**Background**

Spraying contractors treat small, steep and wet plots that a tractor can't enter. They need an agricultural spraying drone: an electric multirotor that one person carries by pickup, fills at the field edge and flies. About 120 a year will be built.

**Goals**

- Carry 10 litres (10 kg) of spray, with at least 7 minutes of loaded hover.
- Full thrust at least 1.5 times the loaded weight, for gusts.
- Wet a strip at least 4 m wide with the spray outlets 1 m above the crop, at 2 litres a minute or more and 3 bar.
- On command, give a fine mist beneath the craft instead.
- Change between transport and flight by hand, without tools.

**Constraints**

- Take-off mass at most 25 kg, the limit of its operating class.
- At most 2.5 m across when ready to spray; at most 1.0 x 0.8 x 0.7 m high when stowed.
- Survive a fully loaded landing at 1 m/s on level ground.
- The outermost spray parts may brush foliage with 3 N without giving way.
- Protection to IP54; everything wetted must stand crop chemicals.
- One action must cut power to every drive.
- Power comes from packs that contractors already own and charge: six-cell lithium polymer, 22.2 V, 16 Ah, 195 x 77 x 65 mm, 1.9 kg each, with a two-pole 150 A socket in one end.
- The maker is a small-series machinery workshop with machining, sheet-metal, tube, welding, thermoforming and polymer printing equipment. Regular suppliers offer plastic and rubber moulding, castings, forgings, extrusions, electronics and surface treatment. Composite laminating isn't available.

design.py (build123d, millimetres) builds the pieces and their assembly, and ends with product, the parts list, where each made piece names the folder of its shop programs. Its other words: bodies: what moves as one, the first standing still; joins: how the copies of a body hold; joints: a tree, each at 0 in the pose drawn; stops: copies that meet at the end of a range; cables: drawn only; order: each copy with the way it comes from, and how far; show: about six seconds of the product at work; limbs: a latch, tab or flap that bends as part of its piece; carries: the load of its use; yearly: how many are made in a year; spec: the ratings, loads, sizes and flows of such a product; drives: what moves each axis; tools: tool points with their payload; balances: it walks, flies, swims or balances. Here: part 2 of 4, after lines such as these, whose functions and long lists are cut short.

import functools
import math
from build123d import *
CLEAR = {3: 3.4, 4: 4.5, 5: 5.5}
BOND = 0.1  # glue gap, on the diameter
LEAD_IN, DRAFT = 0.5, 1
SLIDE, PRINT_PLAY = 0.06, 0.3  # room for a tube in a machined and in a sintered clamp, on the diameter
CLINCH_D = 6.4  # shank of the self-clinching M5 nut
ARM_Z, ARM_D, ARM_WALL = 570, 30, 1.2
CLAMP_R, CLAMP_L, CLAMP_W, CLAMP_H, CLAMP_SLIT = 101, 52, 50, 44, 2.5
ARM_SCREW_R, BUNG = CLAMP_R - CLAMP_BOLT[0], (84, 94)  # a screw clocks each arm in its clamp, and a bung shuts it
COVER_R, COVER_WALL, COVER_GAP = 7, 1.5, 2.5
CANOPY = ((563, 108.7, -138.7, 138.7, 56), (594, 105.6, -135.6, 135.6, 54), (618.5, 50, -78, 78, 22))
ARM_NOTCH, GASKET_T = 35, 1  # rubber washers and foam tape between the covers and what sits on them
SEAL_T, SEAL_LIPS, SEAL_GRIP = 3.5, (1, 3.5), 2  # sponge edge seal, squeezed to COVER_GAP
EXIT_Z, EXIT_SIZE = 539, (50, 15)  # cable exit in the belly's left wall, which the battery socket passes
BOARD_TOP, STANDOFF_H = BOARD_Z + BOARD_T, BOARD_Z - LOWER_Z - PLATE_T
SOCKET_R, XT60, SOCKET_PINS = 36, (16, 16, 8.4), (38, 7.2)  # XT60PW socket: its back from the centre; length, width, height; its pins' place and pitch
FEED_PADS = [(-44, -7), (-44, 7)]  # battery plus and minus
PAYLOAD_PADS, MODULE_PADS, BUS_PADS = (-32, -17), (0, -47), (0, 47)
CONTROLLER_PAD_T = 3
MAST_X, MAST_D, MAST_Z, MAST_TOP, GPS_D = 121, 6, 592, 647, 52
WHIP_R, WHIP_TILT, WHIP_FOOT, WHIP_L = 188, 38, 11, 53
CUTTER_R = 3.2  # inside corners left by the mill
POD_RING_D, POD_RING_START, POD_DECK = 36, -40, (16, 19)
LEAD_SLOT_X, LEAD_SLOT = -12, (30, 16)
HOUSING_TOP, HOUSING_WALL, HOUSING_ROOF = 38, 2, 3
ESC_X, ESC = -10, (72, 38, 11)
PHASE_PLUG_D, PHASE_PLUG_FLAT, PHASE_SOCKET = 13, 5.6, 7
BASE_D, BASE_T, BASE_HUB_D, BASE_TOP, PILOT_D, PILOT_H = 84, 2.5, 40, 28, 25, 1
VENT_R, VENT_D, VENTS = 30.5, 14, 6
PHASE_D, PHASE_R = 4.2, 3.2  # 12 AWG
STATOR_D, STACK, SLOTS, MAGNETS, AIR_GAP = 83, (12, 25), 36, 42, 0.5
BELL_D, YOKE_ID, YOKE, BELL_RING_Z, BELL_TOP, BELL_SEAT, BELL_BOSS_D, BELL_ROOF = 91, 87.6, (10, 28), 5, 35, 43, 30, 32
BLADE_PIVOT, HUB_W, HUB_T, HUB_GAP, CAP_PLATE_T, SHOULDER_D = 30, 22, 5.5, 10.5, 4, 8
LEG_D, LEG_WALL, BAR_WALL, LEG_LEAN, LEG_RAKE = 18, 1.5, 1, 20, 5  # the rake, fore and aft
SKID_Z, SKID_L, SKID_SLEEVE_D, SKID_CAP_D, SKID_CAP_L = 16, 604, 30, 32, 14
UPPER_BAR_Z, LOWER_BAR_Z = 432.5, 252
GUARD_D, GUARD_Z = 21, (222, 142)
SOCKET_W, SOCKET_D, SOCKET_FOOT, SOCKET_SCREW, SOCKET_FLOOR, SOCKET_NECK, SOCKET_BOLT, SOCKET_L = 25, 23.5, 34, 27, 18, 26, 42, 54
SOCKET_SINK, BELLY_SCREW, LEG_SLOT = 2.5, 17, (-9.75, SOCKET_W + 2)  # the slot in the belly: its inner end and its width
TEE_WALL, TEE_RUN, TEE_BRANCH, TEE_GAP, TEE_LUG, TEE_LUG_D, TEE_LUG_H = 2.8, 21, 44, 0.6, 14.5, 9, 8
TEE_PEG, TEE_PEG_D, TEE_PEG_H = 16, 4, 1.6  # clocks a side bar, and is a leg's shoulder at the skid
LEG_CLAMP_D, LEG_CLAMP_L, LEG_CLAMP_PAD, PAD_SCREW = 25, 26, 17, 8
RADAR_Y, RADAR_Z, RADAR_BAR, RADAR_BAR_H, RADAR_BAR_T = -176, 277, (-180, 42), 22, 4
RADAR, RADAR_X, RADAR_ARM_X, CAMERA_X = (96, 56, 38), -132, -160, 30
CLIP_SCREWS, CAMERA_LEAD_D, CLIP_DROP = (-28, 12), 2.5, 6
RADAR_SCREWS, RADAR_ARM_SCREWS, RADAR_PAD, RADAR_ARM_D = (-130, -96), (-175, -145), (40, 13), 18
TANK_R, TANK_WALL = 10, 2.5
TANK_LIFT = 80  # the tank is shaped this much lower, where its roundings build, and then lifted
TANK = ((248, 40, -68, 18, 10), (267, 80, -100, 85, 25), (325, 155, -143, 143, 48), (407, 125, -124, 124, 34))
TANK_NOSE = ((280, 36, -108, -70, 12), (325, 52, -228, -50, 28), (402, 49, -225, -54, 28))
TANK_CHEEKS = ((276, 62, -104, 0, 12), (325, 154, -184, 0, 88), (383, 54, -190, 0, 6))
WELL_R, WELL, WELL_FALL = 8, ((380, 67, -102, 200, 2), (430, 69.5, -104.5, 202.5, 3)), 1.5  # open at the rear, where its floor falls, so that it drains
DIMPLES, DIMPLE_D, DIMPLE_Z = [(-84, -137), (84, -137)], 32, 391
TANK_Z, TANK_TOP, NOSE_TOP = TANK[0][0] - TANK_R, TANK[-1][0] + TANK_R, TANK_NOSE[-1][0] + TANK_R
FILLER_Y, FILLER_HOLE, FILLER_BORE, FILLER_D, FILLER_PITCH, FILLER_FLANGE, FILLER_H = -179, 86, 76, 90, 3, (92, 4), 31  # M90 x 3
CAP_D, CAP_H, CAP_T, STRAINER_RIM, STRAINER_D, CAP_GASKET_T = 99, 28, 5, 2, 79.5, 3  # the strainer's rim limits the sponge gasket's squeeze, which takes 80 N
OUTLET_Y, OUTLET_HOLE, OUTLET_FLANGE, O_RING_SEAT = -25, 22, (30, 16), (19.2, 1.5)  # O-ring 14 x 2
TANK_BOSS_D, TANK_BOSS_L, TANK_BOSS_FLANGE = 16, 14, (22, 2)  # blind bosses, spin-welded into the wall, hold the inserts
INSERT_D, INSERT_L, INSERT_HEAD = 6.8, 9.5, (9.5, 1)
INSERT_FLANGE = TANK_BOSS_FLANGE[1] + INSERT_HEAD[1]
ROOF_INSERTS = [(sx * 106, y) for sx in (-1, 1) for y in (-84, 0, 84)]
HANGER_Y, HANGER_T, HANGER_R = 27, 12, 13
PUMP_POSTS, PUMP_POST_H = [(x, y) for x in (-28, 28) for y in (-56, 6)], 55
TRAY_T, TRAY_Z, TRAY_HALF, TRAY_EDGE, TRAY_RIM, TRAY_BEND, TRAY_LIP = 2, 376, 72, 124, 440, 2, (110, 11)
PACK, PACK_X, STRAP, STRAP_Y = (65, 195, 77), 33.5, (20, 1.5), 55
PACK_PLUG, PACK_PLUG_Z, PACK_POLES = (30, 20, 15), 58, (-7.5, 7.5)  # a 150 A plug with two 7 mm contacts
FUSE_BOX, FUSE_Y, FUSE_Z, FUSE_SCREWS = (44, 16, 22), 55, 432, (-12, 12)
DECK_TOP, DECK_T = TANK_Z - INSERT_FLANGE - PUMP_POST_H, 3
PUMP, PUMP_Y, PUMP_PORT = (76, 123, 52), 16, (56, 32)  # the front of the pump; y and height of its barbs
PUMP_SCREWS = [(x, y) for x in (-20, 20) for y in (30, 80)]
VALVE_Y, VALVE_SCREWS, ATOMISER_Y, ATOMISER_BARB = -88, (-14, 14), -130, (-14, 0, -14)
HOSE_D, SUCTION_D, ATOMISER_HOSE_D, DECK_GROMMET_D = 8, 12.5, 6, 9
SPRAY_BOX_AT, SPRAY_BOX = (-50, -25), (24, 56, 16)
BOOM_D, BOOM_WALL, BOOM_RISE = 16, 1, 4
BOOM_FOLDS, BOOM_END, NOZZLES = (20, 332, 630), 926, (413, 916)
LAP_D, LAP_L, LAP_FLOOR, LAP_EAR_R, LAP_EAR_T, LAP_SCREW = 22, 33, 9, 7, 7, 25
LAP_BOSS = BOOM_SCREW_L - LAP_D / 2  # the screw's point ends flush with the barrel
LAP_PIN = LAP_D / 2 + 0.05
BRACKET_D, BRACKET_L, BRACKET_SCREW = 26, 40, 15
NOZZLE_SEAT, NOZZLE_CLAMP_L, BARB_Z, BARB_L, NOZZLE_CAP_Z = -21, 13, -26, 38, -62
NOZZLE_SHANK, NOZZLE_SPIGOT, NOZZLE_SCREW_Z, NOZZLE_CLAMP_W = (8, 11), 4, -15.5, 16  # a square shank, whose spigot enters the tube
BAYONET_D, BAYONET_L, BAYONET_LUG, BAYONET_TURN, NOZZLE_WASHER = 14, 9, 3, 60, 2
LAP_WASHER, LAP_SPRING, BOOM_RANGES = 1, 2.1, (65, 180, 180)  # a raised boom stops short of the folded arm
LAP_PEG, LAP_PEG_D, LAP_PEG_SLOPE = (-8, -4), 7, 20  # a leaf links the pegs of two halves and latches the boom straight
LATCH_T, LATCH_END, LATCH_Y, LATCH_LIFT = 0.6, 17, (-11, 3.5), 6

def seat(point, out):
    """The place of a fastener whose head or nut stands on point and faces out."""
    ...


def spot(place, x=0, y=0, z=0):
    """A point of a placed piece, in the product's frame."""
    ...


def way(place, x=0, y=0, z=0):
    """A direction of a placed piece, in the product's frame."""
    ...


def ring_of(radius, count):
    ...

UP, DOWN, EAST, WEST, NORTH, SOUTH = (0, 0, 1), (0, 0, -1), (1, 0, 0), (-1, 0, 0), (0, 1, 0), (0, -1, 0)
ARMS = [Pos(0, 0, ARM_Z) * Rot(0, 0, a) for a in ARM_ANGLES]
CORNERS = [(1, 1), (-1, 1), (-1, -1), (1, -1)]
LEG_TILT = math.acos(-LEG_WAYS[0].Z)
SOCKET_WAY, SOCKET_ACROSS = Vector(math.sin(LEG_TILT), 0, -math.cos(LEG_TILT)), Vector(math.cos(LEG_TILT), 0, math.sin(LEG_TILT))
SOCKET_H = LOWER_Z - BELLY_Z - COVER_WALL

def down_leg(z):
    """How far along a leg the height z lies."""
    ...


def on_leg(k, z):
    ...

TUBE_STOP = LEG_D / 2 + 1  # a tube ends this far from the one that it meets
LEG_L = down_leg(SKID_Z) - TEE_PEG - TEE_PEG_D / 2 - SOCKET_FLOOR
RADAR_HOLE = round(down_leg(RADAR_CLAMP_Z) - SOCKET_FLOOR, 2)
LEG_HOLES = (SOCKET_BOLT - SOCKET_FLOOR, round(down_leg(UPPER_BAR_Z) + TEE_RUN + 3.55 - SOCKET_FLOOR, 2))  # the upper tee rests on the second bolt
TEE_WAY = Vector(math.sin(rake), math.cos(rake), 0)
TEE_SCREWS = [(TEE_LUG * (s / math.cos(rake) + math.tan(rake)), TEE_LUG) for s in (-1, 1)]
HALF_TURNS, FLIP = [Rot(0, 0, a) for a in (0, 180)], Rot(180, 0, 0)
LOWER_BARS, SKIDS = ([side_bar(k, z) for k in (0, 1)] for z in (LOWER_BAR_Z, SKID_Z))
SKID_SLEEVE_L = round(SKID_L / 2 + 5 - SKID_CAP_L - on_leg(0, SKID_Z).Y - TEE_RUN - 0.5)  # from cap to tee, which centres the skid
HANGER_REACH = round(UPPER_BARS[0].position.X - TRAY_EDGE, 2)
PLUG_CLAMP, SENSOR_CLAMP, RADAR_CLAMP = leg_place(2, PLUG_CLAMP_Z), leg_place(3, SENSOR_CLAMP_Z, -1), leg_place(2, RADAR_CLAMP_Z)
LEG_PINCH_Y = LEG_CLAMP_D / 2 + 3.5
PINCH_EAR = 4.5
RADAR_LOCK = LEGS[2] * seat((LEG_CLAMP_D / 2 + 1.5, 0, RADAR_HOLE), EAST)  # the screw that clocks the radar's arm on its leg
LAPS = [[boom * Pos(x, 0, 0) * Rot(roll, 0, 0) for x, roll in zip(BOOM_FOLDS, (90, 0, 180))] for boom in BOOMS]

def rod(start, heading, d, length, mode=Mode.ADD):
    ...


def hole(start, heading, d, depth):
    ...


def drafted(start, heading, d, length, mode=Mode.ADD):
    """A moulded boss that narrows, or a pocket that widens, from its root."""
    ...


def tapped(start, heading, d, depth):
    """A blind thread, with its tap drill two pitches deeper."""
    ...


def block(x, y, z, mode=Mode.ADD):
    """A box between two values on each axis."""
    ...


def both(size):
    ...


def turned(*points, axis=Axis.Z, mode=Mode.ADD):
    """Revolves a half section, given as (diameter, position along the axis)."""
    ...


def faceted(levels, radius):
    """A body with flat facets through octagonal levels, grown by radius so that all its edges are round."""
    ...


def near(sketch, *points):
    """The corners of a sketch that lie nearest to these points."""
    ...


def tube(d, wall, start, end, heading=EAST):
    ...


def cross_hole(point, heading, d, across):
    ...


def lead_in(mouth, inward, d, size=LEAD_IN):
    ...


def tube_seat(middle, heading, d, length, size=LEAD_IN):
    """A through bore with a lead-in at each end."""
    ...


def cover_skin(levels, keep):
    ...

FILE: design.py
# ---- Landing gear
def make_leg_socket():
    across = SOCKET_ACROSS * SOCKET_W / 2
    neck, heel = SOCKET_WAY * SOCKET_NECK, SOCKET_WAY * ((SOCKET_H - across.Z) / -SOCKET_WAY.Z) - across
    corners = [(-SOCKET_FOOT, 0), (-SOCKET_FOOT, -SOCKET_H), (heel.X, -SOCKET_H), *[(p.X, p.Z) for p in (neck - across, neck + across)], (SOCKET_W / 2 / math.cos(LEG_TILT), 0)]
    with BuildPart() as socket:
        with BuildSketch(Plane.XZ) as side:
            Polygon(*corners, align=None)
            fillet(near(side, corners[2]), CUTTER_R)
        extrude(amount=SOCKET_W / 2, both=True)
        rod(neck, SOCKET_WAY, SOCKET_D, SOCKET_L - SOCKET_NECK)
        hole(SOCKET_WAY * SOCKET_FLOOR, SOCKET_WAY, LEG_D + BOND, SOCKET_L)
        lead_in(SOCKET_WAY * SOCKET_L, -SOCKET_WAY, LEG_D + BOND, 0.8)
        cross_hole(SOCKET_WAY * SOCKET_BOLT, SOCKET_ACROSS, 4.2, SOCKET_W)
        tapped((0, 0, 0), DOWN, 4, 9)
        hole((-SOCKET_SCREW, 0, 0), DOWN, CLEAR[4], SOCKET_H)
        hole((-SOCKET_SCREW, 0, -SOCKET_H), UP, 8, SOCKET_SINK)
        tapped((-BELLY_SCREW, 0, -SOCKET_H), UP, 4, 8)
    return socket.part


def make_leg():
    with BuildPart() as leg:
        tube(LEG_D, LEG_WALL, 0, LEG_L, UP)
        for z, heading in zip(LEG_HOLES, (EAST, NORTH)):
            cross_hole((0, 0, z), heading, 4.2, LEG_D)
        hole((0, 0, RADAR_HOLE), EAST, 3.2, LEG_D)
    return leg.part


def make_leg_guard():
    with BuildPart() as guard:
        tube(GUARD_D, (GUARD_D - LEG_D) / 2 - BOND, 0, round(down_leg(GUARD_Z[1]) - down_leg(GUARD_Z[0])), UP)
    return guard.part


def bar_length(z):
    return 2 * round(on_leg(0, z).Y - TUBE_STOP - 0.5)


def peg_holes(z, angle):
    """The holes for the tees' pegs, in the side bar at height z: place, direction and diameter."""
    return [(s * (on_leg(0, z).Y - TEE_PEG), way(Rot(0, 0, angle), 1), TEE_PEG_D) for s in (-1, 1)]


UPPER_BAR_HOLES = [(0, EAST, 4.2), *[(s * HANGER_Y, way(Rot(0, 0, -LEG_LEAN), 1), 5.2) for s in (-1, 1)], *peg_holes(UPPER_BAR_Z, -2 * LEG_LEAN)]
LOWER_BAR_HOLES = [(BRACKET_SCREW, EAST, 3.2), *peg_holes(LOWER_BAR_Z, 0)]


def bar_tube(z, holes):
    with BuildPart() as bar:
        tube(LEG_D, BAR_WALL, *both(bar_length(z)), UP)
        for place, heading, d in holes:
            cross_hole((0, 0, place), heading, d, LEG_D)
    return bar.part


def make_upper_bar():
    return bar_tube(UPPER_BAR_Z, UPPER_BAR_HOLES)


def make_lower_bar():
    return bar_tube(LOWER_BAR_Z, LOWER_BAR_HOLES)


def make_skid():
    with BuildPart() as skid:
        tube(LEG_D, LEG_WALL, *both(SKID_L), UP)
    return skid.part


def make_skid_sleeve():
    with BuildPart() as sleeve:
        tube(SKID_SLEEVE_D, (SKID_SLEEVE_D - LEG_D) / 2, 0, SKID_SLEEVE_L, UP)
    return sleeve.part


def tee_half(screw_hole):
    """Half of a tee, open downward. Two screws draw the halves onto run and branch."""
    outer, draft = LEG_D + 2 * TEE_WALL, math.radians(1.5)
    with BuildPart() as half:
        rod((-TEE_RUN, 0, 0), EAST, outer, 2 * TEE_RUN)
        rod((0, 0, 0), TEE_WAY, outer - 0.4, TEE_BRANCH)
        with Locations(TEE_SCREWS):
            Cone(TEE_LUG_D / 2, TEE_LUG_D / 2 - TEE_LUG_H * math.tan(draft), TEE_LUG_H, align=(Align.CENTER, Align.CENTER, Align.MIN))
        for end, heading in ((TEE_RUN, Vector(EAST)), (TEE_RUN, Vector(WEST)), (TEE_BRANCH, TEE_WAY)):
            split(bisect_by=Plane(heading * end, z_dir=heading * math.cos(draft) + Vector(0, 0, math.sin(draft))), keep=Keep.BOTTOM)
        cross_hole((0, 0, 0), EAST, LEG_D, 2 * TEE_BRANCH)
        hole((0, 0, 0), TEE_WAY, LEG_D + 0.02, 2 * TEE_BRANCH)
        drafted(TEE_WAY * TEE_PEG + Vector(0, 0, LEG_D / 2 + 0.5), DOWN, TEE_PEG_D, TEE_PEG_H + 0.5)
        split(bisect_by=Plane.XY.offset(TEE_GAP / 2))
        for x, y in TEE_SCREWS:
            hole((x, y, 0), UP, screw_hole, outer)
    return half.part


def make_tee_cap():
    return tee_half(3.8)


def make_tee_base():
    other_hand = tee_half(2.8)
    with BuildPart() as base:
        add(other_hand)
        mirror(about=Plane.XY, mode=Mode.REPLACE)
    return base.part


def pinch_ring():
    """A slit ring along z for a leg, with two ears toward +y."""
    rod((0, 0, -LEG_CLAMP_L / 2), UP, LEG_CLAMP_D, LEG_CLAMP_L)
    block(both(2 * PINCH_EAR), (0, LEG_PINCH_Y + 4.5), both(LEG_CLAMP_L))


def open_pinch_ring():
    tube_seat((0, 0, 0), UP, LEG_D + PRINT_PLAY, LEG_CLAMP_L, 1)
    cross_hole((0, 0, 0), UP, LEG_D + PRINT_PLAY, 3 * LEG_CLAMP_L)
    block(both(1.5), (0, LEG_CLAMP_D), both(LEG_CLAMP_L), Mode.SUBTRACT)
    cross_hole((0, LEG_PINCH_Y, 0), EAST, CLEAR[3], 2 * PINCH_EAR)


def make_leg_clamp():
    with BuildPart() as clamp:
        pinch_ring()
        block((0, LEG_CLAMP_PAD), both(14), both(LEG_CLAMP_L))
        open_pinch_ring()
        for z in (-PAD_SCREW, PAD_SCREW):
            hole((LEG_CLAMP_PAD, 0, z), WEST, 2.3, LEG_CLAMP_PAD)
    return clamp.part


def make_radar_arm():
    """Reaches from the near left leg to a pad that stands square to the craft."""
    pad = RADAR_CLAMP.inverse() * seat((RADAR_ARM_X, RADAR_Y, RADAR_Z), NORTH)
    level = way(RADAR_CLAMP.inverse(), 1)
    pad = Location(Plane(pad.position, x_dir=level, z_dir=way(pad, z=1)))
    root, lock = Vector(0, -LEG_D / 4, 0), RADAR_CLAMP.inverse() * RADAR_LOCK
    with BuildPart() as arm:
        pinch_ring()
        with BuildSketch(Plane(pad)):
            RectangleRounded(RADAR_PAD[0], RADAR_BAR_H, 3)
        extrude(amount=RADAR_PAD[1])
        reach = spot(pad, z=7) - root
        rod(root, reach, RADAR_ARM_D, reach.length)
        rod(lock.position, way(lock, z=-1), 8, 5)
        open_pinch_ring()
        hole(lock.position, way(lock, z=-1), 2.3, LEG_D / 2)
        for x in RADAR_ARM_SCREWS:
            hole(spot(pad, x - RADAR_ARM_X), way(pad, z=1), 2.3, 11)
    return arm.part


def make_radar_bar(tapped_holes=CLIP_SCREWS):
    with BuildPart() as bar:
        with BuildSketch():
            with Locations((sum(RADAR_BAR) / 2, 0)):
                RectangleRounded(RADAR_BAR[1] - RADAR_BAR[0], RADAR_BAR_H, 3)
            with Locations([(x, 0) for x in (*RADAR_SCREWS, *RADAR_ARM_SCREWS, CAMERA_X)]):
                Circle(CLEAR[3] / 2, mode=Mode.SUBTRACT)
        extrude(amount=RADAR_BAR_T)
        for x in tapped_holes:
            hole((x, 0, 0), UP, 3, RADAR_BAR_T)
    return bar.part


# ---- Tank
INSERTS = [Pos(x, y, TANK_TOP) for x, y in ROOF_INSERTS] + [Pos(x, y, TANK_Z) * FLIP for x, y in PUMP_POSTS]


@functools.cache
def tank_body(inset=0):
    """The tank as a solid, or with inset its room."""
    *shells, channel = [tuple((z - TANK_LIFT, *sizes) for z, *sizes in levels) for levels in (TANK, TANK_NOSE, TANK_CHEEKS, WELL)]
    belly, nose, cheeks = (faceted(levels, TANK_R - inset) for levels in shells)
    z, _, y, *_ = channel[0]
    well = faceted(channel, WELL_R + inset).rotate(Axis((0, y, z), EAST), -WELL_FALL)
    with BuildPart() as dimple:
        with Locations((0, 0, DIMPLE_Z - TANK_LIFT - inset)):
            Cone(DIMPLE_D / 2 + inset, DIMPLE_D / 2 + inset + 2, 40, rotation=(0, 0, -90), align=(Align.CENTER, Align.CENTER, Align.MIN))
        fillet(dimple.edges().sort_by(Axis.Z)[0], 6 + inset)
    with BuildPart() as body:
        add(belly)
        add(well, mode=Mode.SUBTRACT)
        fillet(body.edges(Select.NEW), 6 - inset)
        add([nose, cheeks])
        add(well, mode=Mode.SUBTRACT)
        with Locations(DIMPLES):
            add(dimple.part, mode=Mode.SUBTRACT)
        fillet(body.edges(Select.NEW), 6 - inset)
    return Pos(0, 0, TANK_LIFT) * body.part


def make_tank():
    outside, room = tank_body(), tank_body(TANK_WALL)
    with BuildPart() as tank:
        add(outside)
        add(room, mode=Mode.SUBTRACT)
        hole((0, FILLER_Y, NOSE_TOP), DOWN, FILLER_HOLE, 2 * TANK_WALL)
        hole((0, OUTLET_Y, TANK_Z), UP, OUTLET_HOLE, 2 * TANK_WALL)
        for place in INSERTS:
            hole(place.position, way(place, z=-1), TANK_BOSS_D, 2 * TANK_WALL)
    return tank.part


TANK_BOSS_FLOOR = TANK_BOSS_FLANGE[1] - INSERT_L - 1.5
TANK_BOSS_TURNED = [(0, -TANK_BOSS_L), (TANK_BOSS_D - 2, -TANK_BOSS_L), (TANK_BOSS_D, 1 - TANK_BOSS_L), (TANK_BOSS_D, 0), (TANK_BOSS_FLANGE[0], 0), TANK_BOSS_FLANGE, (INSERT_D, TANK_BOSS_FLANGE[1]), (INSERT_D, TANK_BOSS_FLOOR), (0, TANK_BOSS_FLOOR)]


def make_tank_boss():
    with BuildPart() as boss:
        turned(*TANK_BOSS_TURNED)
    return boss.part


FILLER_THREAD = (12, FILLER_H)
NECK_TURNED = [(FILLER_BORE, -4), (FILLER_HOLE - 1, -4), (FILLER_HOLE, -3.5), (FILLER_HOLE, 0), (FILLER_FLANGE[0], 0), FILLER_FLANGE, (FILLER_D - 4, FILLER_FLANGE[1]),
               (FILLER_D - 4, FILLER_THREAD[0]), (FILLER_D, FILLER_THREAD[0]), (FILLER_D, FILLER_H - 2), (FILLER_D - 4, FILLER_H), (FILLER_BORE, FILLER_H)]


def make_filler_neck():
    with BuildPart() as neck:
        turned(*NECK_TURNED)
    return neck.part


CAP_SKIRT, CAP_RELIEF = CAP_H - CAP_T + 4, 5
CAP_TURNED = [(0, 0), (FILLER_D + 0.6, 0), (FILLER_D + 0.6, -CAP_RELIEF), (FILLER_D, -CAP_RELIEF), (FILLER_D, 1 - CAP_SKIRT), (FILLER_D + 2, -CAP_SKIRT), (CAP_D, -CAP_SKIRT),
              (CAP_D, CAP_T - 1.5), (CAP_D - 3, CAP_T), (0, CAP_T)]


def make_tank_cap():
    with BuildPart() as cap:
        turned(*CAP_TURNED)
        hole((0, 0, 0), UP, 6.2, CAP_T)
    return cap.part


O_RING_FLOOR = O_RING_SEAT[1] - OUTLET_FLANGE[1]
OUTLET_TURNED = [(14, O_RING_FLOOR), (O_RING_SEAT[0], O_RING_FLOOR), (O_RING_SEAT[0], -OUTLET_FLANGE[1]), (OUTLET_FLANGE[0] - 2, -OUTLET_FLANGE[1]), (OUTLET_FLANGE[0], 1 - OUTLET_FLANGE[1]), (OUTLET_FLANGE[0], 0), (OUTLET_HOLE, 0),
                 (OUTLET_HOLE, TANK_WALL - LEAD_IN), (OUTLET_HOLE - 1, TANK_WALL), (14, TANK_WALL)]


def make_outlet_boss():
    with BuildPart() as boss:
        turned(*OUTLET_TURNED)
    return boss.part


def make_tank_hanger():
    """A saddle round the side bar; one screw from outside goes through both into the tray's rim."""
    with BuildPart() as hanger:
        with BuildSketch(Plane.XZ):
            Circle(HANGER_R)
            Rectangle(HANGER_REACH, 2 * HANGER_R, align=(Align.MAX, Align.CENTER))
        extrude(amount=HANGER_T / 2, both=True)
        block((HANGER_R - 1, HANGER_R), both(HANGER_T), both(2 * HANGER_R), Mode.SUBTRACT)
        tube_seat((0, 0, 0), NORTH, LEG_D + BOND, HANGER_T)
        cross_hole((0, 0, 0), EAST, CLEAR[5], 2 * HANGER_REACH)
    return hanger.part


TRAY_TOP = TANK_TOP + INSERT_FLANGE + TRAY_T
TRAY_WINDOWS, TRAY_WINDOW = (-62, 0, 62), (96, 46)
STRAP_SLOT = (STRAP[0] + 3, TRAY_HALF - 10, TRAY_Z + 10)  # through the bend: its width, and where it ends on floor and wall
LIP_Y = PACK[1] / 2 + TRAY_BEND + TRAY_T


def bent_strip(*corners):
    """The section of the tray's sheet along a line through the middle of its thickness."""
    with BuildSketch() as section:
        with BuildLine():
            FilletPolyline(*corners, radius=TRAY_BEND + TRAY_T / 2)
        trace(line_width=TRAY_T)
    return section.sketch


def make_battery_tray():
    """A hat section that lies in the tank's channel. Its flanges carry the tank, and a lip at each end keeps the packs."""
    x, edge, y, low, high = TRAY_HALF - TRAY_T / 2, TRAY_EDGE - TRAY_T / 2, LIP_Y - TRAY_T / 2, TRAY_Z + TRAY_T / 2, TRAY_TOP - TRAY_T / 2
    hat = bent_strip((-edge, TRAY_RIM), (-edge, high), (-x, high), (-x, low), (x, low), (x, high), (edge, high), (edge, TRAY_RIM))
    lips = bent_strip((-y, TRAY_Z + TRAY_LIP[1]), (-y, low), (y, low), (y, TRAY_Z + TRAY_LIP[1]))
    with BuildPart() as tray:
        extrude(Plane.XZ * hat, amount=PACK[1] / 2, both=True)
        extrude(Plane.YZ * lips, amount=TRAY_LIP[0] / 2, both=True)
        with BuildSketch(Plane.XY.offset(TRAY_Z)):
            with Locations([(0, y) for y in TRAY_WINDOWS]):
                RectangleRounded(*TRAY_WINDOW, 8)
            with Locations(ROOF_INSERTS):
                Circle(CLEAR[5] / 2)
        extrude(amount=TRAY_TOP - TRAY_Z, mode=Mode.SUBTRACT)
        for sx, sy in CORNERS:
            block((sx * STRAP_SLOT[1], sx * TRAY_HALF), [sy * STRAP_Y + side for side in both(STRAP_SLOT[0])], (TRAY_Z, STRAP_SLOT[2]), Mode.SUBTRACT)
            hole((sx * TRAY_EDGE, sy * HANGER_Y, UPPER_BAR_Z), (-sx, 0, 0), CLINCH_D, TRAY_T)
        for y in FUSE_SCREWS:
            hole((-TRAY_EDGE, FUSE_Y + y, FUSE_Z), EAST, CLEAR[3], TRAY_T)
    return tray.part


def make_pump_deck():
    right = [(24, ATOMISER_Y - 10), (26, VALVE_Y - 18), (63, PUMP_POSTS[0][1]), (63, PUMP_POSTS[1][1]), (28, PUMP_SCREWS[0][1] + 8), (28, PUMP_SCREWS[1][1] + 8)]
    with BuildPart() as deck:
        with BuildSketch() as outline:
            Polygon(*right, *[(-x, y) for x, y in reversed(right)], align=None)
            fillet(outline.vertices(), 4)
            with Locations(PUMP_POSTS + [(0, ATOMISER_Y)]):
                Circle(CLEAR[5] / 2, mode=Mode.SUBTRACT)
            with Locations(PUMP_SCREWS + [(x, VALVE_Y) for x in VALVE_SCREWS] + SPRAY_BOX_SCREWS):
                Circle(CLEAR[3] / 2, mode=Mode.SUBTRACT)
            with Locations((ATOMISER_BARB[0], ATOMISER_Y)):
                Circle(DECK_GROMMET_D / 2, mode=Mode.SUBTRACT)
            with Locations((0, OUTLET_Y)):  # the filter comes out through here
                RectangleRounded(56, 44, 10, mode=Mode.SUBTRACT)
        extrude(amount=DECK_T)
    return deck.part


SPRAY_BOX_SCREWS = [(SPRAY_BOX_AT[0], SPRAY_BOX_AT[1] + y) for y in (-20, 20)]


# ---- Boom
def lap_end():
    """The ear of a lap hinge on a barrel that ends at x = 0, with room for its twin's ear and for the bolt."""
    drafted((0, LAP_PIN, 0), DOWN, 2 * LAP_EAR_R + 0.6, LAP_D, Mode.SUBTRACT)
    drafted((0, LAP_PIN, 0), UP, 2 * LAP_EAR_R, LAP_EAR_T)
    drafted((0, LAP_PIN, LAP_EAR_T), UP, 11.5, LAP_D, Mode.SUBTRACT)
    hole((0, LAP_PIN, 0), UP, 5.2, LAP_EAR_T)


def lap_socket():
    """The room for the tube, and a pocket that cores out the solid end."""
    with BuildPart() as socket:
        turned((0, -LAP_L), (BOOM_D + 1.5, -LAP_L), (BOOM_D + 5.5 * BOND, LEAD_IN - LAP_L), (BOOM_D + BOND, -LAP_FLOOR), (0, -LAP_FLOOR), axis=Axis.X)
        drafted((-LAP_FLOOR, 0, 0), EAST, BOOM_D - 2 * BOOM_WALL, LAP_FLOOR - 2.8)
        rod((0, LAP_PIN, 2), DOWN, 2 * LAP_EAR_R + 3.6, LAP_D, Mode.SUBTRACT)
    return socket.part


def lap_peg():
    """Cored out; its slanted top lifts the latch as the boom comes straight."""
    closing = Vector(LAP_PIN - LAP_PEG[1], LAP_PEG[0], 0).normalized()
    with BuildPart() as peg:
        drafted((*LAP_PEG, 7), UP, LAP_PEG_D + 0.2, 10)
        drafted((*LAP_PEG, LAP_D / 2 - 1.5), UP, 3, 8, Mode.SUBTRACT)
        split(bisect_by=Plane((*LAP_PEG, LAP_BOSS + 1), z_dir=Vector(UP) + closing * math.tan(math.radians(LAP_PEG_SLOPE))), keep=Keep.BOTTOM)
    return peg.part


def make_boom_hinge():
    socket, peg = lap_socket(), lap_peg()
    pegs = [peg, mirror(peg, Plane.XY)]
    with BuildPart() as half:
        turned((0, 0), (LAP_D, 0), (LAP_D, 1 - LAP_L), (LAP_D - 2, -LAP_L), (0, -LAP_L), axis=Axis.X)
        for side in (-1, 1):
            split(bisect_by=Plane(origin=(0, 0, 0), z_dir=(1, 0, side * math.tan(math.radians(DRAFT)))), keep=Keep.BOTTOM)
        drafted((-LAP_SCREW, 0, 4 - LAP_BOSS), DOWN, 8, 4)
        add(pegs)
        lap_end()
        add(socket, mode=Mode.SUBTRACT)
        cross_hole((-LAP_SCREW, 0, 0), UP, 2.3, 2 * LAP_BOSS)
    return half.part


def make_boom_latch():
    """Lies under a hinge screw and over that half's peg."""
    with BuildPart() as latch:
        with BuildSketch():
            with Locations((-LAP_SCREW - 5, LATCH_Y[0])):
                RectangleRounded(LAP_SCREW + 5 + LATCH_END, LATCH_Y[1] - LATCH_Y[0], 3, align=(Align.MIN, Align.MIN))
            with Locations((0, LAP_PEG[1])):
                SlotCenterToCenter(-2 * LAP_PEG[0], LAP_PEG_D + 0.3, mode=Mode.SUBTRACT)
            with Locations((-LAP_SCREW, 0)):
                Circle(1.6, mode=Mode.SUBTRACT)
        extrude(amount=LATCH_T)
    return latch.part


BRACKET_SCREW_WAY = way(LAPS[0][0].inverse() * LOWER_BARS[0], 1)


def make_boom_bracket():
    bar, stop = Vector(-BOOM_FOLDS[0], 0, 0), Pos(0, LAP_PIN, 0) * Rot(0, 0, BOOM_RANGES[0] - 90) * Pos(-0.05, 0, 0)
    with BuildPart() as bracket:
        rod(bar, EAST, LAP_D, BOOM_FOLDS[0])
        rod(bar - Vector(0, 0, BRACKET_L / 2), UP, BRACKET_D, BRACKET_L)
        with BuildSketch():  # stops the raised boom
            Polygon(*[(p.X, p.Y) for p in (spot(stop, 0, -2), spot(stop, 0, 11), spot(stop, -5, 11))], (bar.X - 3, BRACKET_D / 2 - 1), (bar.X - 3, LAP_PIN - 2), align=None)
        extrude(amount=LAP_EAR_T)
        lap_end()
        tube_seat(bar, UP, LEG_D + PRINT_PLAY, BRACKET_L, 1)
        for z in (-BRACKET_SCREW, BRACKET_SCREW):  # one serves the right boom, the other the left
            cross_hole(bar + Vector(0, 0, z), BRACKET_SCREW_WAY, 2.3, BRACKET_D + 1)
    return bracket.part


BOOM_SCREWS = [[(BOOM_FOLDS[0] + LAP_SCREW, NORTH), (BOOM_FOLDS[1] - LAP_SCREW, UP)], [(BOOM_FOLDS[1] + LAP_SCREW, UP), (BOOM_FOLDS[2] - LAP_SCREW, UP)], [(BOOM_FOLDS[2] + LAP_SCREW, UP)]]


def boom_tube(start, end, screws, nozzles=()):
    with BuildPart() as boom:
        tube(BOOM_D, BOOM_WALL, start, end)
        for x, heading in screws:
            cross_hole((x, 0, 0), heading, 3.2, BOOM_D)
        for x in nozzles:
            hole((x, 0, 0), DOWN, NOZZLE_SPIGOT + 0.1, BOOM_D)
    return boom.part


def make_inner_boom():
    return boom_tube(BOOM_FOLDS[0] + LAP_FLOOR, BOOM_FOLDS[1] - LAP_FLOOR, BOOM_SCREWS[0])


def make_middle_boom():
    return boom_tube(BOOM_FOLDS[1] + LAP_FLOOR, BOOM_FOLDS[2] - LAP_FLOOR, BOOM_SCREWS[1], NOZZLES[:1])


def make_outer_boom():
    return boom_tube(BOOM_FOLDS[2] + LAP_FLOOR, BOOM_END, BOOM_SCREWS[2], NOZZLES[1:])


NOZZLE_PINCH_Z = LAP_D / 2 + 3.5

def make_nozzle_clamp():
    socket = NOZZLE_SHANK[0] + PRINT_PLAY
    with BuildPart() as clamp:
        with BuildSketch(Plane.YZ) as side:
            Circle(LAP_D / 2)
            Rectangle(2 * PINCH_EAR, NOZZLE_PINCH_Z, align=(Align.CENTER, Align.MIN))
            Rectangle(NOZZLE_CLAMP_W, -NOZZLE_SEAT, align=(Align.CENTER, Align.MAX))
            fillet(side.vertices().filter_by_position(Axis.Y, NOZZLE_SEAT, LAP_D / 2), 1.5)
        extrude(amount=NOZZLE_CLAMP_L / 2, both=True)
        rod((0, -PINCH_EAR, NOZZLE_PINCH_Z), NORTH, NOZZLE_CLAMP_L, 2 * PINCH_EAR)
        tube_seat((0, 0, 0), EAST, BOOM_D + PRINT_PLAY, NOZZLE_CLAMP_L, 0.8)
        block(both(NOZZLE_CLAMP_L), both(1.5), (0, LAP_D), Mode.SUBTRACT)
        cross_hole((0, 0, NOZZLE_PINCH_Z), NORTH, CLEAR[3], LAP_D)
        block(both(socket), both(socket), (NOZZLE_SEAT, NOZZLE_SEAT + NOZZLE_SHANK[1] + 0.3), Mode.SUBTRACT)
        hole((0, 0, 0), DOWN, NOZZLE_SPIGOT + PRINT_PLAY, LAP_D)
        cross_hole((0, 0, NOZZLE_SCREW_Z), NORTH, 2.3, LAP_D)
    return clamp.part


# ---- Standard parts
def hexagon(across, z0, z1, mode=Mode.ADD):
    with BuildSketch() as section:
        RegularPolygon(across / 2, 6, major_radius=False)
    extrude(Pos(0, 0, z0) * section.sketch, amount=z1 - z0, mode=mode)


def shank(d, length):
    return [(d, 0), (d, 0.12 * d - length), (0.77 * d, -length), (0, -length)]


def cap_screw(d, length):
    head, key = {3: (5.5, 2.5), 4: (7, 3), 5: (8.5, 4)}[d]
    with BuildPart() as screw:
        turned((0, d), (0.9 * head, d), (head, 0.9 * d), (head, 0), *shank(d, length))
        hexagon(key, 0.45 * d, d, Mode.SUBTRACT)
    return screw.part


def button_screw(d, length):
    head, high, key = {3: (5.7, 1.65, 2), 4: (7.6, 2.2, 2.5), 5: (9.5, 2.75, 3), 6: (10.5, 3.3, 4)}[d]
    with BuildPart() as screw:
        turned((0, high), (0.5 * head, high), (0.9 * head, 0.4 * high), (head, 0.15 * high), (head, 0), *shank(d, length))
        hexagon(key, 0.4 * high, high, Mode.SUBTRACT)
    return screw.part


def tapping_screw(d, length):
    head, high = 1.9 * d, 0.83 * d
    with BuildPart() as screw:
        turned((0, high), (0.66 * head, high), (head, 0.58 * high), (head, 0), (d, 0), (d, 0.8 * d - length), (0.2 * d, -length), (0, -length))
        for sizes in ((d, 0.25 * d), (0.25 * d, d)):
            block(both(sizes[0]), both(sizes[1]), (0.46 * high, high), Mode.SUBTRACT)
    return screw.part


def lock_nut(d):
    across, high, collar = {3: (5.5, 2.4, 4), 4: (7, 3.2, 5), 5: (8, 4.7, 6.2), 6: (10, 5.2, 7)}[d]
    with BuildPart() as nut:
        hexagon(across, 0, high)
        rod((0, 0, 0), UP, 0.94 * across, collar)
        hole((0, 0, 0), UP, d, collar)
    return nut.part


def make_clinch_nut():
    with BuildPart() as nut:
        turned((5, 2), (8.7, 2), (8.7, 0), (CLINCH_D, 0), (CLINCH_D, -0.9), (5, -0.9))
    return nut.part


def ring(bore, outside, high):
    with BuildPart() as part:
        tube(outside, (outside - bore) / 2, 0, high, UP)
    return part.part


def hex_spacer(d, across, length, stud=0):
    """Stands on z = 0, tapped from below; above it is tapped too, or has a stud."""
    with BuildPart() as spacer:
        hexagon(across, 0, length)
        hole((0, 0, 0), UP, d, min(12, length - 2))
        if stud:
            rod((0, 0, length), UP, d, stud)
        else:
            hole((0, 0, length), DOWN, d, 12)
    return spacer.part


def make_thumb_screw():
    with BuildPart() as screw:
        turned((0, 3), (11, 3), (12, 2.5), (12, 0), *shank(4, 8))
    return screw.part


SHOULDER_L = HUB_T + HUB_GAP + CAP_PLATE_T
SHOULDER_SCREWS = {6: (10, 4.5, 3, 5, 9.5), 8: (13, 5.5, 4, 6, 11)}  # ISO 7379: head, its height, key, thread, its length


def shoulder_screw(d, length):
    head, high, key, end_d, end_l = SHOULDER_SCREWS[d]
    with BuildPart() as bolt:
        turned((0, high), (head - 1, high), (head, high - 0.5), (head, 0), (d, 0), (d, 0.3 - length), (d - 0.6, -length), (end_d, -length), (end_d, -length - end_l), (0, -length - end_l))
        hexagon(key, 0.4 * high, high, Mode.SUBTRACT)
    return bolt.part


EYE_TOP = 9.4


def eye_screw(d, length):
    with BuildPart() as eye:
        turned((0, 1.5), (6, 1.5), (6, 0), *shank(d, length))
        with Locations(Pos(0, 0, 5) * Rot(90, 0, 0)):
            Torus(3.4, 1)
    return eye.part


INSERT_END = TANK_BOSS_FLANGE[1] - INSERT_L


def make_tank_insert():
    """Its knurl, 0.4 over the hole, is melted in and is left out"""
    with BuildPart() as insert:
        turned((5, INSERT_FLANGE), (INSERT_HEAD[0], INSERT_FLANGE), (INSERT_HEAD[0], TANK_BOSS_FLANGE[1]), (INSERT_D, TANK_BOSS_FLANGE[1]), (INSERT_D, INSERT_END + LEAD_IN), (INSERT_D - 1, INSERT_END), (5, INSERT_END))
    return insert.part


GROMMET_FLANGE = 142.5


def make_arm_grommet():
    with BuildPart() as grommet:
        turned((ARM_D - 0.8, 138), (ARM_NOTCH + 0.6, 138), (ARM_NOTCH + 0.6, GROMMET_FLANGE), (ARM_NOTCH + 5, GROMMET_FLANGE), (ARM_NOTCH + 4, 145), (ARM_D - 0.8, 145), axis=Axis.X)
    return grommet.part


PLUG_Z, FC_Z = BOARD_TOP + XT60[2] / 2, BOARD_TOP + CONTROLLER_PAD_T + 11
SIGNAL_D, POWER_Y = 2.2, (-3, 3)


def make_arm_bung():
    with BuildPart() as bung:
        grip, lip = ARM_D - 2 * ARM_WALL + 0.5, BUNG[0] + 5
        turned((0, BUNG[0]), (grip, BUNG[0]), (grip, lip - 1), (grip - 2, lip - 1), (grip - 2, lip), (grip + 1.6, lip), (grip + 1.6, lip + 1.5), (grip - 2, BUNG[1]), (0, BUNG[1]), axis=Axis.X)
        for y, z, d in [(y, PLUG_Z, PHASE_D) for y in POWER_Y] + [(0, FC_Z, SIGNAL_D)]:
            hole((BUNG[0], y, z - ARM_Z), EAST, d, BUNG[1] - BUNG[0])
    return bung.part


def edge_seals():
    """Two lengths of sponge seal whose channel grips the canopy's rim from arm to arm: along a side, and round an end."""
    rim = ARM_Z + COVER_GAP / 2
    outside, inside, canopy = faceted(CANOPY, COVER_R + SEAL_LIPS[0]), faceted(CANOPY, COVER_R - COVER_WALL - SEAL_LIPS[1]), cover_skin(CANOPY, Keep.TOP)
    with BuildPart() as seal:
        add(outside)
        add([inside, canopy], mode=Mode.SUBTRACT)
        block(both(400), both(400), (rim - SEAL_T, rim + SEAL_GRIP), Mode.INTERSECT)
        for arm in ARMS:
            hole(spot(arm, CLAMP_R), way(arm, 1), ARM_NOTCH + 0.6, 60)
            hole(spot(arm, GROMMET_FLANGE), way(arm, 1), ARM_NOTCH + 5, 10)
    return [Part() + seal.solids().sort_by(axis)[-1] for axis in (Axis.X, Axis.Y)]


def round_grommet(bore, seat_d, wall):
    """For a wall that lies under z = 0."""
    with BuildPart() as grommet:
        turned((bore, 1.5), (seat_d + 3, 1.5), (seat_d + 3, 0), (seat_d, 0), (seat_d, -wall), (seat_d + 1.5, -wall), (seat_d, -wall - 1.5), (bore, -wall - 1.5))
    return grommet.part


def o_ring(bore, cord):
    with BuildPart() as part:
        Torus((bore + cord) / 2, cord / 2)
    return part.part


def make_vent_nut():
    with BuildPart() as nut:
        hexagon(10, 0, 5)
        hole((0, 0, 0), UP, 6, 5)
    return nut.part


FEED_D, PAYLOAD_D, CAMERA_EXIT = 6, 5, (-12, 4)


def make_cable_grommet():
    with BuildPart() as grommet:
        for z, high, lip in ((-COVER_WALL - 1, 1, 1.5), (-COVER_WALL, COVER_WALL, 0), (0, 1.5, 3)):
            with BuildSketch(Plane.XY.offset(z)):
                SlotOverall(EXIT_SIZE[0] + lip, EXIT_SIZE[1] + lip)
            extrude(amount=high)
        for y, d in ((FEED_PADS[0][1], FEED_D), (FEED_PADS[1][1], FEED_D), (PAYLOAD_PADS[1], PAYLOAD_D)):
            cross_hole((y, 0, 0), UP, d, 10)
        cross_hole((*CAMERA_EXIT, 0), UP, CAMERA_LEAD_D, 10)
    return grommet.part


def make_lead_clip():
    with BuildPart() as clip:
        block(both(7), (-CLIP_DROP, 4), (0, 1.6))
        rod((-3.5, -CLIP_DROP, CAMERA_LEAD_D / 2 + 1), EAST, CAMERA_LEAD_D + 2, 7)
        cross_hole((0, -CLIP_DROP, CAMERA_LEAD_D / 2 + 1), EAST, CAMERA_LEAD_D, 7)
        hole((0, 0, 0), UP, 3.2, 2)
    return clip.part


TIE_LEAD = (LEG_D + CAMERA_LEAD_D) / 2


def make_cable_tie():
    """Round a leg and a lead, which lies toward +y."""
    with BuildPart() as tie:
        for grow, mode in ((1.2, Mode.ADD), (0, Mode.SUBTRACT)):
            with BuildSketch():
                Circle(LEG_D / 2 + grow)
                with Locations((0, TIE_LEAD)):
                    Circle(CAMERA_LEAD_D / 2 + grow + 0.1)
            extrude(amount=2.4, both=True, mode=mode)
        block((-LEG_D / 2 - 0.5, -LEG_D / 2 - 6), both(6), both(7.6))
        block((-LEG_D / 2 - 6, -LEG_D / 2 - 28), both(1.2), both(4.8))
    return tie.part


def make_skid_cap():
    with BuildPart() as cap:
        turned((0, 5), (SKID_CAP_D - 6, 5), (SKID_CAP_D, 2), (SKID_CAP_D, 5 - SKID_CAP_L), (LEG_D - 0.5, 5 - SKID_CAP_L), (LEG_D - 0.5, 0), (0, 0))
    return cap.part


def make_phase_grommet():
    with BuildPart() as grommet:
        turned((0, BASE_T), (VENT_D + 0.3, BASE_T), (VENT_D + 0.3, -HOUSING_ROOF), (VENT_D + 3, -HOUSING_ROOF), (VENT_D + 3, -HOUSING_ROOF - 1), (0, -HOUSING_ROOF - 1))
        for x, y in ring_of(PHASE_R, 3):
            cross_hole((x, y, 0), UP, PHASE_D, 10)
    return grommet.part


def make_boom_plug():
    with BuildPart() as plug:
        grip = BOOM_D - 2 * BOOM_WALL + 0.4
        turned((0, 2), (BOOM_D - 2, 2), (BOOM_D, 1), (BOOM_D, 0), (grip, 0), (grip, -7), (grip - 2, -8), (0, -8), axis=Axis.X)
    return plug.part


# ---- Bought units
def case(size, radius=3):
    with BuildPart() as box:
        with BuildSketch():
            RectangleRounded(size[0], size[1], radius)
        extrude(amount=size[2])
        chamfer(box.faces().sort_by(Axis.Z)[-1].edges(), 0.8)
    return box.part


COIL_Z = (STACK[0] - 4, STACK[1] + 4)


def make_stator():
    with BuildPart() as stator:
        tube(STATOR_D, 2, *STACK, UP)
        with PolarLocations(STATOR_D / 2, SLOTS, 180 / SLOTS):
            with Locations((0, 0, sum(STACK) / 2)):
                Box(6, 1.6, BASE_TOP, mode=Mode.SUBTRACT)
        tube(54, (54 - BASE_HUB_D - BOND) / 2, *STACK, UP)
        with PolarLocations(33, SLOTS):
            with Locations((0, 0, sum(STACK) / 2)):
                Box(13.6, 4.2, COIL_Z[1] - COIL_Z[0])
    return stator.part


def make_magnet_ring():
    with BuildPart() as rotor:
        tube(BELL_D, (BELL_D - YOKE_ID) / 2, *YOKE, UP)
        with PolarLocations(STATOR_D / 2 + AIR_GAP + 1, MAGNETS):
            with Locations((0, 0, sum(STACK) / 2)):
                Box(2, 5, STACK[1] - STACK[0])
    return rotor.part


def phase_pole(d, flat, z0, z1, mode=Mode.ADD):
    """A round with one flat, which keys the phases."""
    with BuildSketch() as section:
        Circle(d / 2)
        with Locations((-flat, 0)):
            Rectangle(d, d, align=(Align.MAX, Align.CENTER), mode=Mode.SUBTRACT)
    extrude(Pos(-VENT_R, 0, z0) * section.sketch, amount=z1 - z0, mode=mode)


ESC_TOP, PHASE_PLUG_TOP = POD_DECK[1] + ESC[2], HOUSING_TOP - HOUSING_ROOF - 1


def make_speed_controller():
    """Its collar locates it in the lead slot and keeps its leads off the metal."""
    body = case(ESC)
    with BuildPart() as controller:
        with Locations((ESC_X, 0, POD_DECK[1])):
            add(body)
        with BuildSketch(Plane.XY.offset(POD_DECK[1])):
            with Locations((LEAD_SLOT_X, 0)):
                SlotOverall(*[size - 0.4 for size in LEAD_SLOT])
                SlotOverall(*[size - 2.8 for size in LEAD_SLOT], mode=Mode.SUBTRACT)
        extrude(amount=-8)
        phase_pole(PHASE_PLUG_D - 0.04, PHASE_PLUG_FLAT, ESC_TOP - PHASE_SOCKET, ESC_TOP, Mode.SUBTRACT)
        lead_in((-VENT_R, 0, ESC_TOP), DOWN, PHASE_PLUG_D, 1)
    return controller.part


def make_phase_plug():
    with BuildPart() as plug:
        phase_pole(PHASE_PLUG_D, PHASE_PLUG_FLAT, ESC_TOP - PHASE_SOCKET, PHASE_PLUG_TOP)
        chamfer(plug.faces().sort_by(Axis.Z)[0].edges(), 0.8)
    return plug.part


def make_motor_socket():
    with BuildPart() as socket:
        block((SOCKET_R, SOCKET_R + XT60[0]), both(XT60[1]), (0, XT60[2]))
        block((SOCKET_R + XT60[0] - 7, SOCKET_R + XT60[0]), both(XT60[1] - 2), (1, XT60[2] - 1), Mode.SUBTRACT)
    return socket.part


PLUG_END = SOCKET_R + XT60[0] + 12


def make_motor_plug():
    with BuildPart() as plug:
        block((SOCKET_R + XT60[0], PLUG_END), both(XT60[1]), (0.2, XT60[2] - 0.2))
        block((SOCKET_R + XT60[0] - 7, PLUG_END), both(XT60[1] - 1.94), (1, XT60[2] - 1))
    return plug.part


def make_satellite_antenna():
    with BuildPart() as puck:
        turned((MAST_D + BOND, 0), (GPS_D - 22, 0), (GPS_D, 4), (GPS_D, 7.5), (GPS_D - 6, 9), (0, 9), (0, 4), (MAST_D + BOND, 4))
    return puck.part


def make_whip_antenna():
    with BuildPart() as whip:
        rod((0, 0, 0), UP, 4, WHIP_L)
        fillet(whip.edges().sort_by(Axis.Z)[-1], 1.5)
    return whip.part


def pad_foot():
    """The foot by which a unit is screwed to a leg clamp."""
    block((LEG_CLAMP_PAD, LEG_CLAMP_PAD + 2.5), both(14), both(24))
    for z in (-PAD_SCREW, PAD_SCREW):
        hole((LEG_CLAMP_PAD, 0, z), EAST, CLEAR[3], 3)


MAIN_X, MAIN_Y, MAIN_POLES = 24.5, (-5, -27, -45), (-5.5, 5.5)


def make_battery_socket():
    with BuildPart() as socket:
        pad_foot()
        block((LEG_CLAMP_PAD, 31), MAIN_Y[:2], both(24))
        block((20, 29), (MAIN_Y[1], MAIN_Y[1] + 10), both(20), Mode.SUBTRACT)
    return socket.part


def make_battery_plug():
    with BuildPart() as plug:
        block((18, 31), MAIN_Y[1:], both(24))
        block((20, 29), (MAIN_Y[1], MAIN_Y[1] + 10), both(20.06))
    return plug.part


def union_nut(mouth, inward, hose):
    """The nut that clamps a hose of that outside diameter onto its barb."""
    rod(mouth, inward, hose + 3, 7)


SENSOR_X, SENSOR_Y = 26, (-20, 42)


def make_flow_sensor():
    with BuildPart() as sensor:
        pad_foot()
        rod((LEG_CLAMP_PAD, 18, 0), EAST, 24, 17)
        rod((SENSOR_X, SENSOR_Y[0], 0), NORTH, 8, SENSOR_Y[1] - SENSOR_Y[0])
        for y, inward in zip(SENSOR_Y, (NORTH, SOUTH)):
            union_nut((SENSOR_X, y, 0), inward, HOSE_D)
        hole((SENSOR_X, SENSOR_Y[0], 0), NORTH, 5, SENSOR_Y[1] - SENSOR_Y[0])
    return sensor.part


def tapped_case(size, holes):
    shell = case(size)
    with BuildPart() as unit:
        add(shell)
        for x, y in holes:
            hole((x, y, 0), UP, 3, 8)
    return unit.part


RADAR_HOLES = [Vector(x - RADAR_X, -RADAR[1] / 2, RADAR[2] / 2 + 2) for x in RADAR_SCREWS]
SPRAY_BOX_HOLES = [(0, y - SPRAY_BOX_AT[1]) for _, y in SPRAY_BOX_SCREWS]
FUSE_HOLES = [(y, 0) for y in FUSE_SCREWS]


def make_radar():
    """Its radome, toward +z, looks at the ground; it is screwed on by one side."""
    body = case((*RADAR[:2], RADAR[2] - 2))
    with BuildPart() as radar:
        add(body)
        with BuildSketch(Plane.XY.offset(RADAR[2] - 2)):
            RectangleRounded(RADAR[0] - 10, RADAR[1] - 10, 6)
        extrude(amount=2, taper=30)
        block((-RADAR[0] / 2, RADAR_ARM_SCREWS[1] - RADAR_X + 6), (-RADAR[1] / 2, 3 - RADAR[1] / 2), (0, RADAR[2]), Mode.SUBTRACT)
        for mouth in RADAR_HOLES:
            hole(mouth, NORTH, 3, 8)
    return radar.part


def make_camera():
    body = tapped_case((20, 20, 16), [(0, 0)])
    with BuildPart() as camera:
        add(body)
        rod((0, 0, 16), UP, 13, 8)
    return camera.part


def make_strainer():
    with BuildPart() as basket:
        turned((STRAINER_D, 0), (STRAINER_D, -STRAINER_RIM), (FILLER_BORE - 0.1, -STRAINER_RIM), (FILLER_BORE - 0.1, -10), (64, -70), (0, -70), (0, -69), (62, -69), (FILLER_BORE - 3, -10), (FILLER_BORE - 3, 0))
        with PolarLocations(34, 6):
            with Locations((0, 0, -38), (0, 0, -57)):
                Box(14, 24, 15, mode=Mode.SUBTRACT)  # windows; their mesh is left out
    return basket.part


VENT_STEM = 12


def make_cap_vent():
    """It breathes through a tube that hangs down the front of the cap."""
    with BuildPart() as vent:
        turned((0, -VENT_STEM), (6, -VENT_STEM), (6, 0), (12, 0), (12, 7), (17, 8), (17, 17), (14, 19), (0, 19))
        hole((0, 0, -VENT_STEM), UP, 2, VENT_STEM + 13)
        with BuildLine(Plane.YZ) as run:
            FilletPolyline((0, 12), (-CAP_D / 2 - 6, 12), (-CAP_D / 2 - 6, -20), radius=14)
        for d, mode in ((7, Mode.ADD), (2, Mode.SUBTRACT)):
            with BuildSketch(Plane.XZ):
                with Locations((0, 12)):
                    Circle(d / 2)
            sweep(path=run.line, mode=mode)
    return vent.part


ELBOW_Z, ELBOW_END, ELBOW_FOOT = DECK_TOP + PUMP_PORT[1] - TANK_Z, -30, -36


def make_outlet_filter():
    with BuildPart() as elbow:
        turned((0, ELBOW_FOOT), (22, ELBOW_FOOT), (22, -OUTLET_FLANGE[1]), (14, -OUTLET_FLANGE[1]), (14, 1), (0, 1))
        rod((0, 0, ELBOW_Z), WEST, 10.5, -ELBOW_END)
        union_nut((ELBOW_END, 0, ELBOW_Z), EAST, SUCTION_D)
        hole((0, 0, 1), DOWN, 9, 6 - ELBOW_Z)
        hole((0, 0, ELBOW_Z), WEST, 7, -ELBOW_END)
    return elbow.part


PUMP_AXIS_Z, PUMP_HEAD, PUMP_ROTOR = 26, 48, (88, 126)


def make_pump():
    with BuildPart() as pump:
        with BuildSketch(Plane.XZ.offset(-PUMP_Y)):
            with Locations((0, PUMP[2] / 2)):
                RectangleRounded(PUMP[2], PUMP[2], 5)
        extrude(amount=-PUMP_HEAD)
        rod((0, PUMP_Y, PUMP_AXIS_Z), NORTH, 46, PUMP[1])
        block(both(50), (PUMP_Y + PUMP_HEAD, PUMP_SCREWS[1][1] + 6), (0, 10))
        rod((0, PUMP_PORT[0], PUMP_PORT[1]), WEST, 10.5, PUMP[0] / 2)
        rod((0, PUMP_PORT[0], PUMP_PORT[1]), EAST, 6.5, PUMP[0] / 2)
        union_nut((-PUMP[0] / 2, *PUMP_PORT), EAST, SUCTION_D)
        union_nut((PUMP[0] / 2, *PUMP_PORT), WEST, HOSE_D)
        cross_hole((0, PUMP_PORT[0], PUMP_PORT[1]), EAST, 5, PUMP[0])
        hole((0, PUMP_ROTOR[0] - 1, PUMP_AXIS_Z), NORTH, 37, PUMP_ROTOR[1] - PUMP_ROTOR[0] + 2)
        hole((0, PUMP_ROTOR[0] - 20, PUMP_AXIS_Z), NORTH, 6.05, PUMP[1])
        for x, y in PUMP_SCREWS:
            hole((x, y, 0), UP, 3, 8)
    return pump.part


def make_pump_rotor():
    with BuildPart() as rotor:
        rod((0, PUMP_ROTOR[0], PUMP_AXIS_Z), NORTH, 36, PUMP_ROTOR[1] - PUMP_ROTOR[0])
        rod((0, PUMP_ROTOR[0] - 19.9, PUMP_AXIS_Z), NORTH, 6, PUMP_Y + PUMP[1] - PUMP_ROTOR[0] + 19)
    return rotor.part


VALVE_PORT_Z, VALVE_END, VALVE_FRONT = 14, 32, (-14, -22, 21)


def make_spray_valve():
    body = tapped_case((44, 32, 27), [(x, 0) for x in VALVE_SCREWS])
    with BuildPart() as valve:
        add(body)
        rod((0, 0, 26), UP, 22, 24)
        for side, y in ((-1, 8), (1, 8), (1, -8)):
            union_nut((side * VALVE_END, y, VALVE_PORT_Z), (-side, 0, 0), HOSE_D)
        union_nut(VALVE_FRONT, NORTH, ATOMISER_HOSE_D)
        for d, feature in ((8, rod), (5, hole)):
            feature((-VALVE_END, 8, VALVE_PORT_Z), EAST, d, 2 * VALVE_END)
            feature((0, -8, VALVE_PORT_Z), EAST, d, VALVE_END)
            feature(VALVE_FRONT, NORTH, d - 2, 14)
        hole((0, -10, VALVE_PORT_Z), NORTH, 6, 20)
        hole((VALVE_FRONT[0], -9, VALVE_FRONT[2]), Vector(-VALVE_FRONT[0], 0, VALVE_PORT_Z - VALVE_FRONT[2]), 3, 15)
    return valve.part


DISC_Z = -64


def make_atomiser():
    with BuildPart() as body:
        turned((5, 0), (16, 0), (16, -20), (36, -22), (38, -24), (38, -58), (30, DISC_Z + 1), (5.05, DISC_Z + 1), (5.05, -54), (9, -54), (9, -49.9), (0, -49.9), (0, -12), (5, -12))
        rod(ATOMISER_BARB, DOWN, 6, 10)
        union_nut(ATOMISER_BARB, DOWN, ATOMISER_HOSE_D)
        hole(ATOMISER_BARB, DOWN, 3, -DISC_Z)
    return body.part


def make_atomiser_disc():
    with BuildPart() as disc:
        turned((0, -50), (8, -50), (8, -53.9), (5, -53.9), (5, DISC_Z - 7), (40, DISC_Z - 7), (66, DISC_Z - 1), (68, DISC_Z - 3), (44, DISC_Z - 11), (0, DISC_Z - 11))
    return disc.part


DRIP_WAY = Vector(math.cos(math.radians(25)), 0, -math.sin(math.radians(25)))


def nozzle_body(reach):
    """Hangs under the boom: hose barbs, the anti-drip valve on its side, and two lugs for the cap."""
    shank_top, valve = NOZZLE_SEAT + NOZZLE_SHANK[1], Vector(0, 0, -43)
    with BuildPart() as body:
        turned((0, NOZZLE_SEAT), (15, NOZZLE_SEAT), (15, NOZZLE_CAP_Z + 0.3), (BAYONET_D, NOZZLE_CAP_Z + 0.3), (BAYONET_D, NOZZLE_CAP_Z - BAYONET_L), (0, NOZZLE_CAP_Z - BAYONET_L))
        block(both(NOZZLE_SHANK[0]), both(NOZZLE_SHANK[0]), (NOZZLE_SEAT, shank_top))
        rod((0, 0, shank_top), UP, NOZZLE_SPIGOT, 4)
        chamfer(body.edges().sort_by(Axis.Z)[-1], LEAD_IN)
        cross_hole((0, 0, NOZZLE_SCREW_Z), NORTH, 3, NOZZLE_SHANK[0])
        rod((0, -9.5, NOZZLE_CAP_Z - BAYONET_L / 2), NORTH, BAYONET_LUG, 19)
        rod((-reach, 0, BARB_Z), EAST, 8.5, reach + BARB_L)
        for side in (1, -1)[:1 + (reach == BARB_L)]:
            union_nut((side * BARB_L, 0, BARB_Z), (-side, 0, 0), HOSE_D)
        rod(valve, DRIP_WAY, 14, 20)
        rod(valve + DRIP_WAY * 17, DRIP_WAY, 19, 14)
        rod(valve + DRIP_WAY * 31, DRIP_WAY, 10, 6)
        with Locations(Plane(valve + DRIP_WAY * 26, x_dir=NORTH, z_dir=DRIP_WAY)):  # wings of the valve's cap
            Box(25, 4, 9)
            Box(4, 25, 9)
        hole((-reach if reach == BARB_L else 0, 0, BARB_Z), EAST, 5, 2 * BARB_L)
        hole((0, 0, BARB_Z + 3), DOWN, 6, 60)
    return body.part


WASHER_FLOOR = -BAYONET_L - NOZZLE_WASHER


def make_nozzle_cap():
    """A bayonet cap: at the end of its slots the fan lies along the boom."""
    with BuildPart() as slot:
        with Locations((0, 0, -BAYONET_L / 2 - 0.15)):
            with PolarLocations(0, 2, 90, 2 * BAYONET_TURN):
                Box(12, BAYONET_LUG + 0.1, BAYONET_LUG + 0.3, align=(Align.MIN, Align.CENTER, Align.CENTER))
        with BuildSketch(Plane.YZ):
            with Locations((9, -BAYONET_L / 2 - 0.15)):
                Rectangle(6, BAYONET_LUG + 0.3)
        revolve(axis=Axis.Z, revolution_arc=BAYONET_TURN)
        with Locations(Rot(0, 0, 90 + BAYONET_TURN) * Pos(0, 0, -BAYONET_L / 2)):
            Box(12, BAYONET_LUG + 0.6, BAYONET_L, align=(Align.MIN, Align.CENTER, Align.MIN))
    with BuildPart() as cap:
        turned((BAYONET_D + 0.3, 0), (20, 0), (22, -2), (22, -15), (14, -21), (11, -21), (10, -28), (1.1, -28), (1.1, -25), (6, -22), (6, WASHER_FLOOR), (BAYONET_D + 0.3, WASHER_FLOOR))
        with Locations(HALF_TURNS):
            add(slot.part, mode=Mode.SUBTRACT)
        block(both(12), both(1.2), (-28, -26.5), Mode.SUBTRACT)
    return cap.part


PACK_END = PACK[1] / 2


def make_battery_pack():
    """In its rear end are the power socket and the balance socket, over a handle."""
    with BuildPart() as pack:
        block(both(PACK[0]), both(PACK[1]), (0, PACK[2]))
        fillet(pack.edges().filter_by(Axis.Y), 4)
        block(both(PACK_PLUG[0] - 3), (PACK_END - 10, PACK_END), [PACK_PLUG_Z + z for z in both(PACK_PLUG[2] - 3)], Mode.SUBTRACT)
        block(both(20), (PACK_END - 7, PACK_END), (38, 44), Mode.SUBTRACT)
        with BuildSketch(Plane.XY.offset(16)):
            with Locations((0, PACK_END + 10)):
                RectangleRounded(56, 30, 8)
                RectangleRounded(52, 26, 6, mode=Mode.SUBTRACT)
        extrude(amount=15)
    return pack.part


def make_pack_plug():
    with BuildPart() as plug:
        block(both(PACK_PLUG[0]), (PACK_END, PACK_END + PACK_PLUG[1]), [PACK_PLUG_Z + z for z in both(PACK_PLUG[2])])
        block(both(PACK_PLUG[0] - 2.94), (PACK_END - 10, PACK_END), [PACK_PLUG_Z + z for z in both(PACK_PLUG[2] - 3)])
    return plug.part
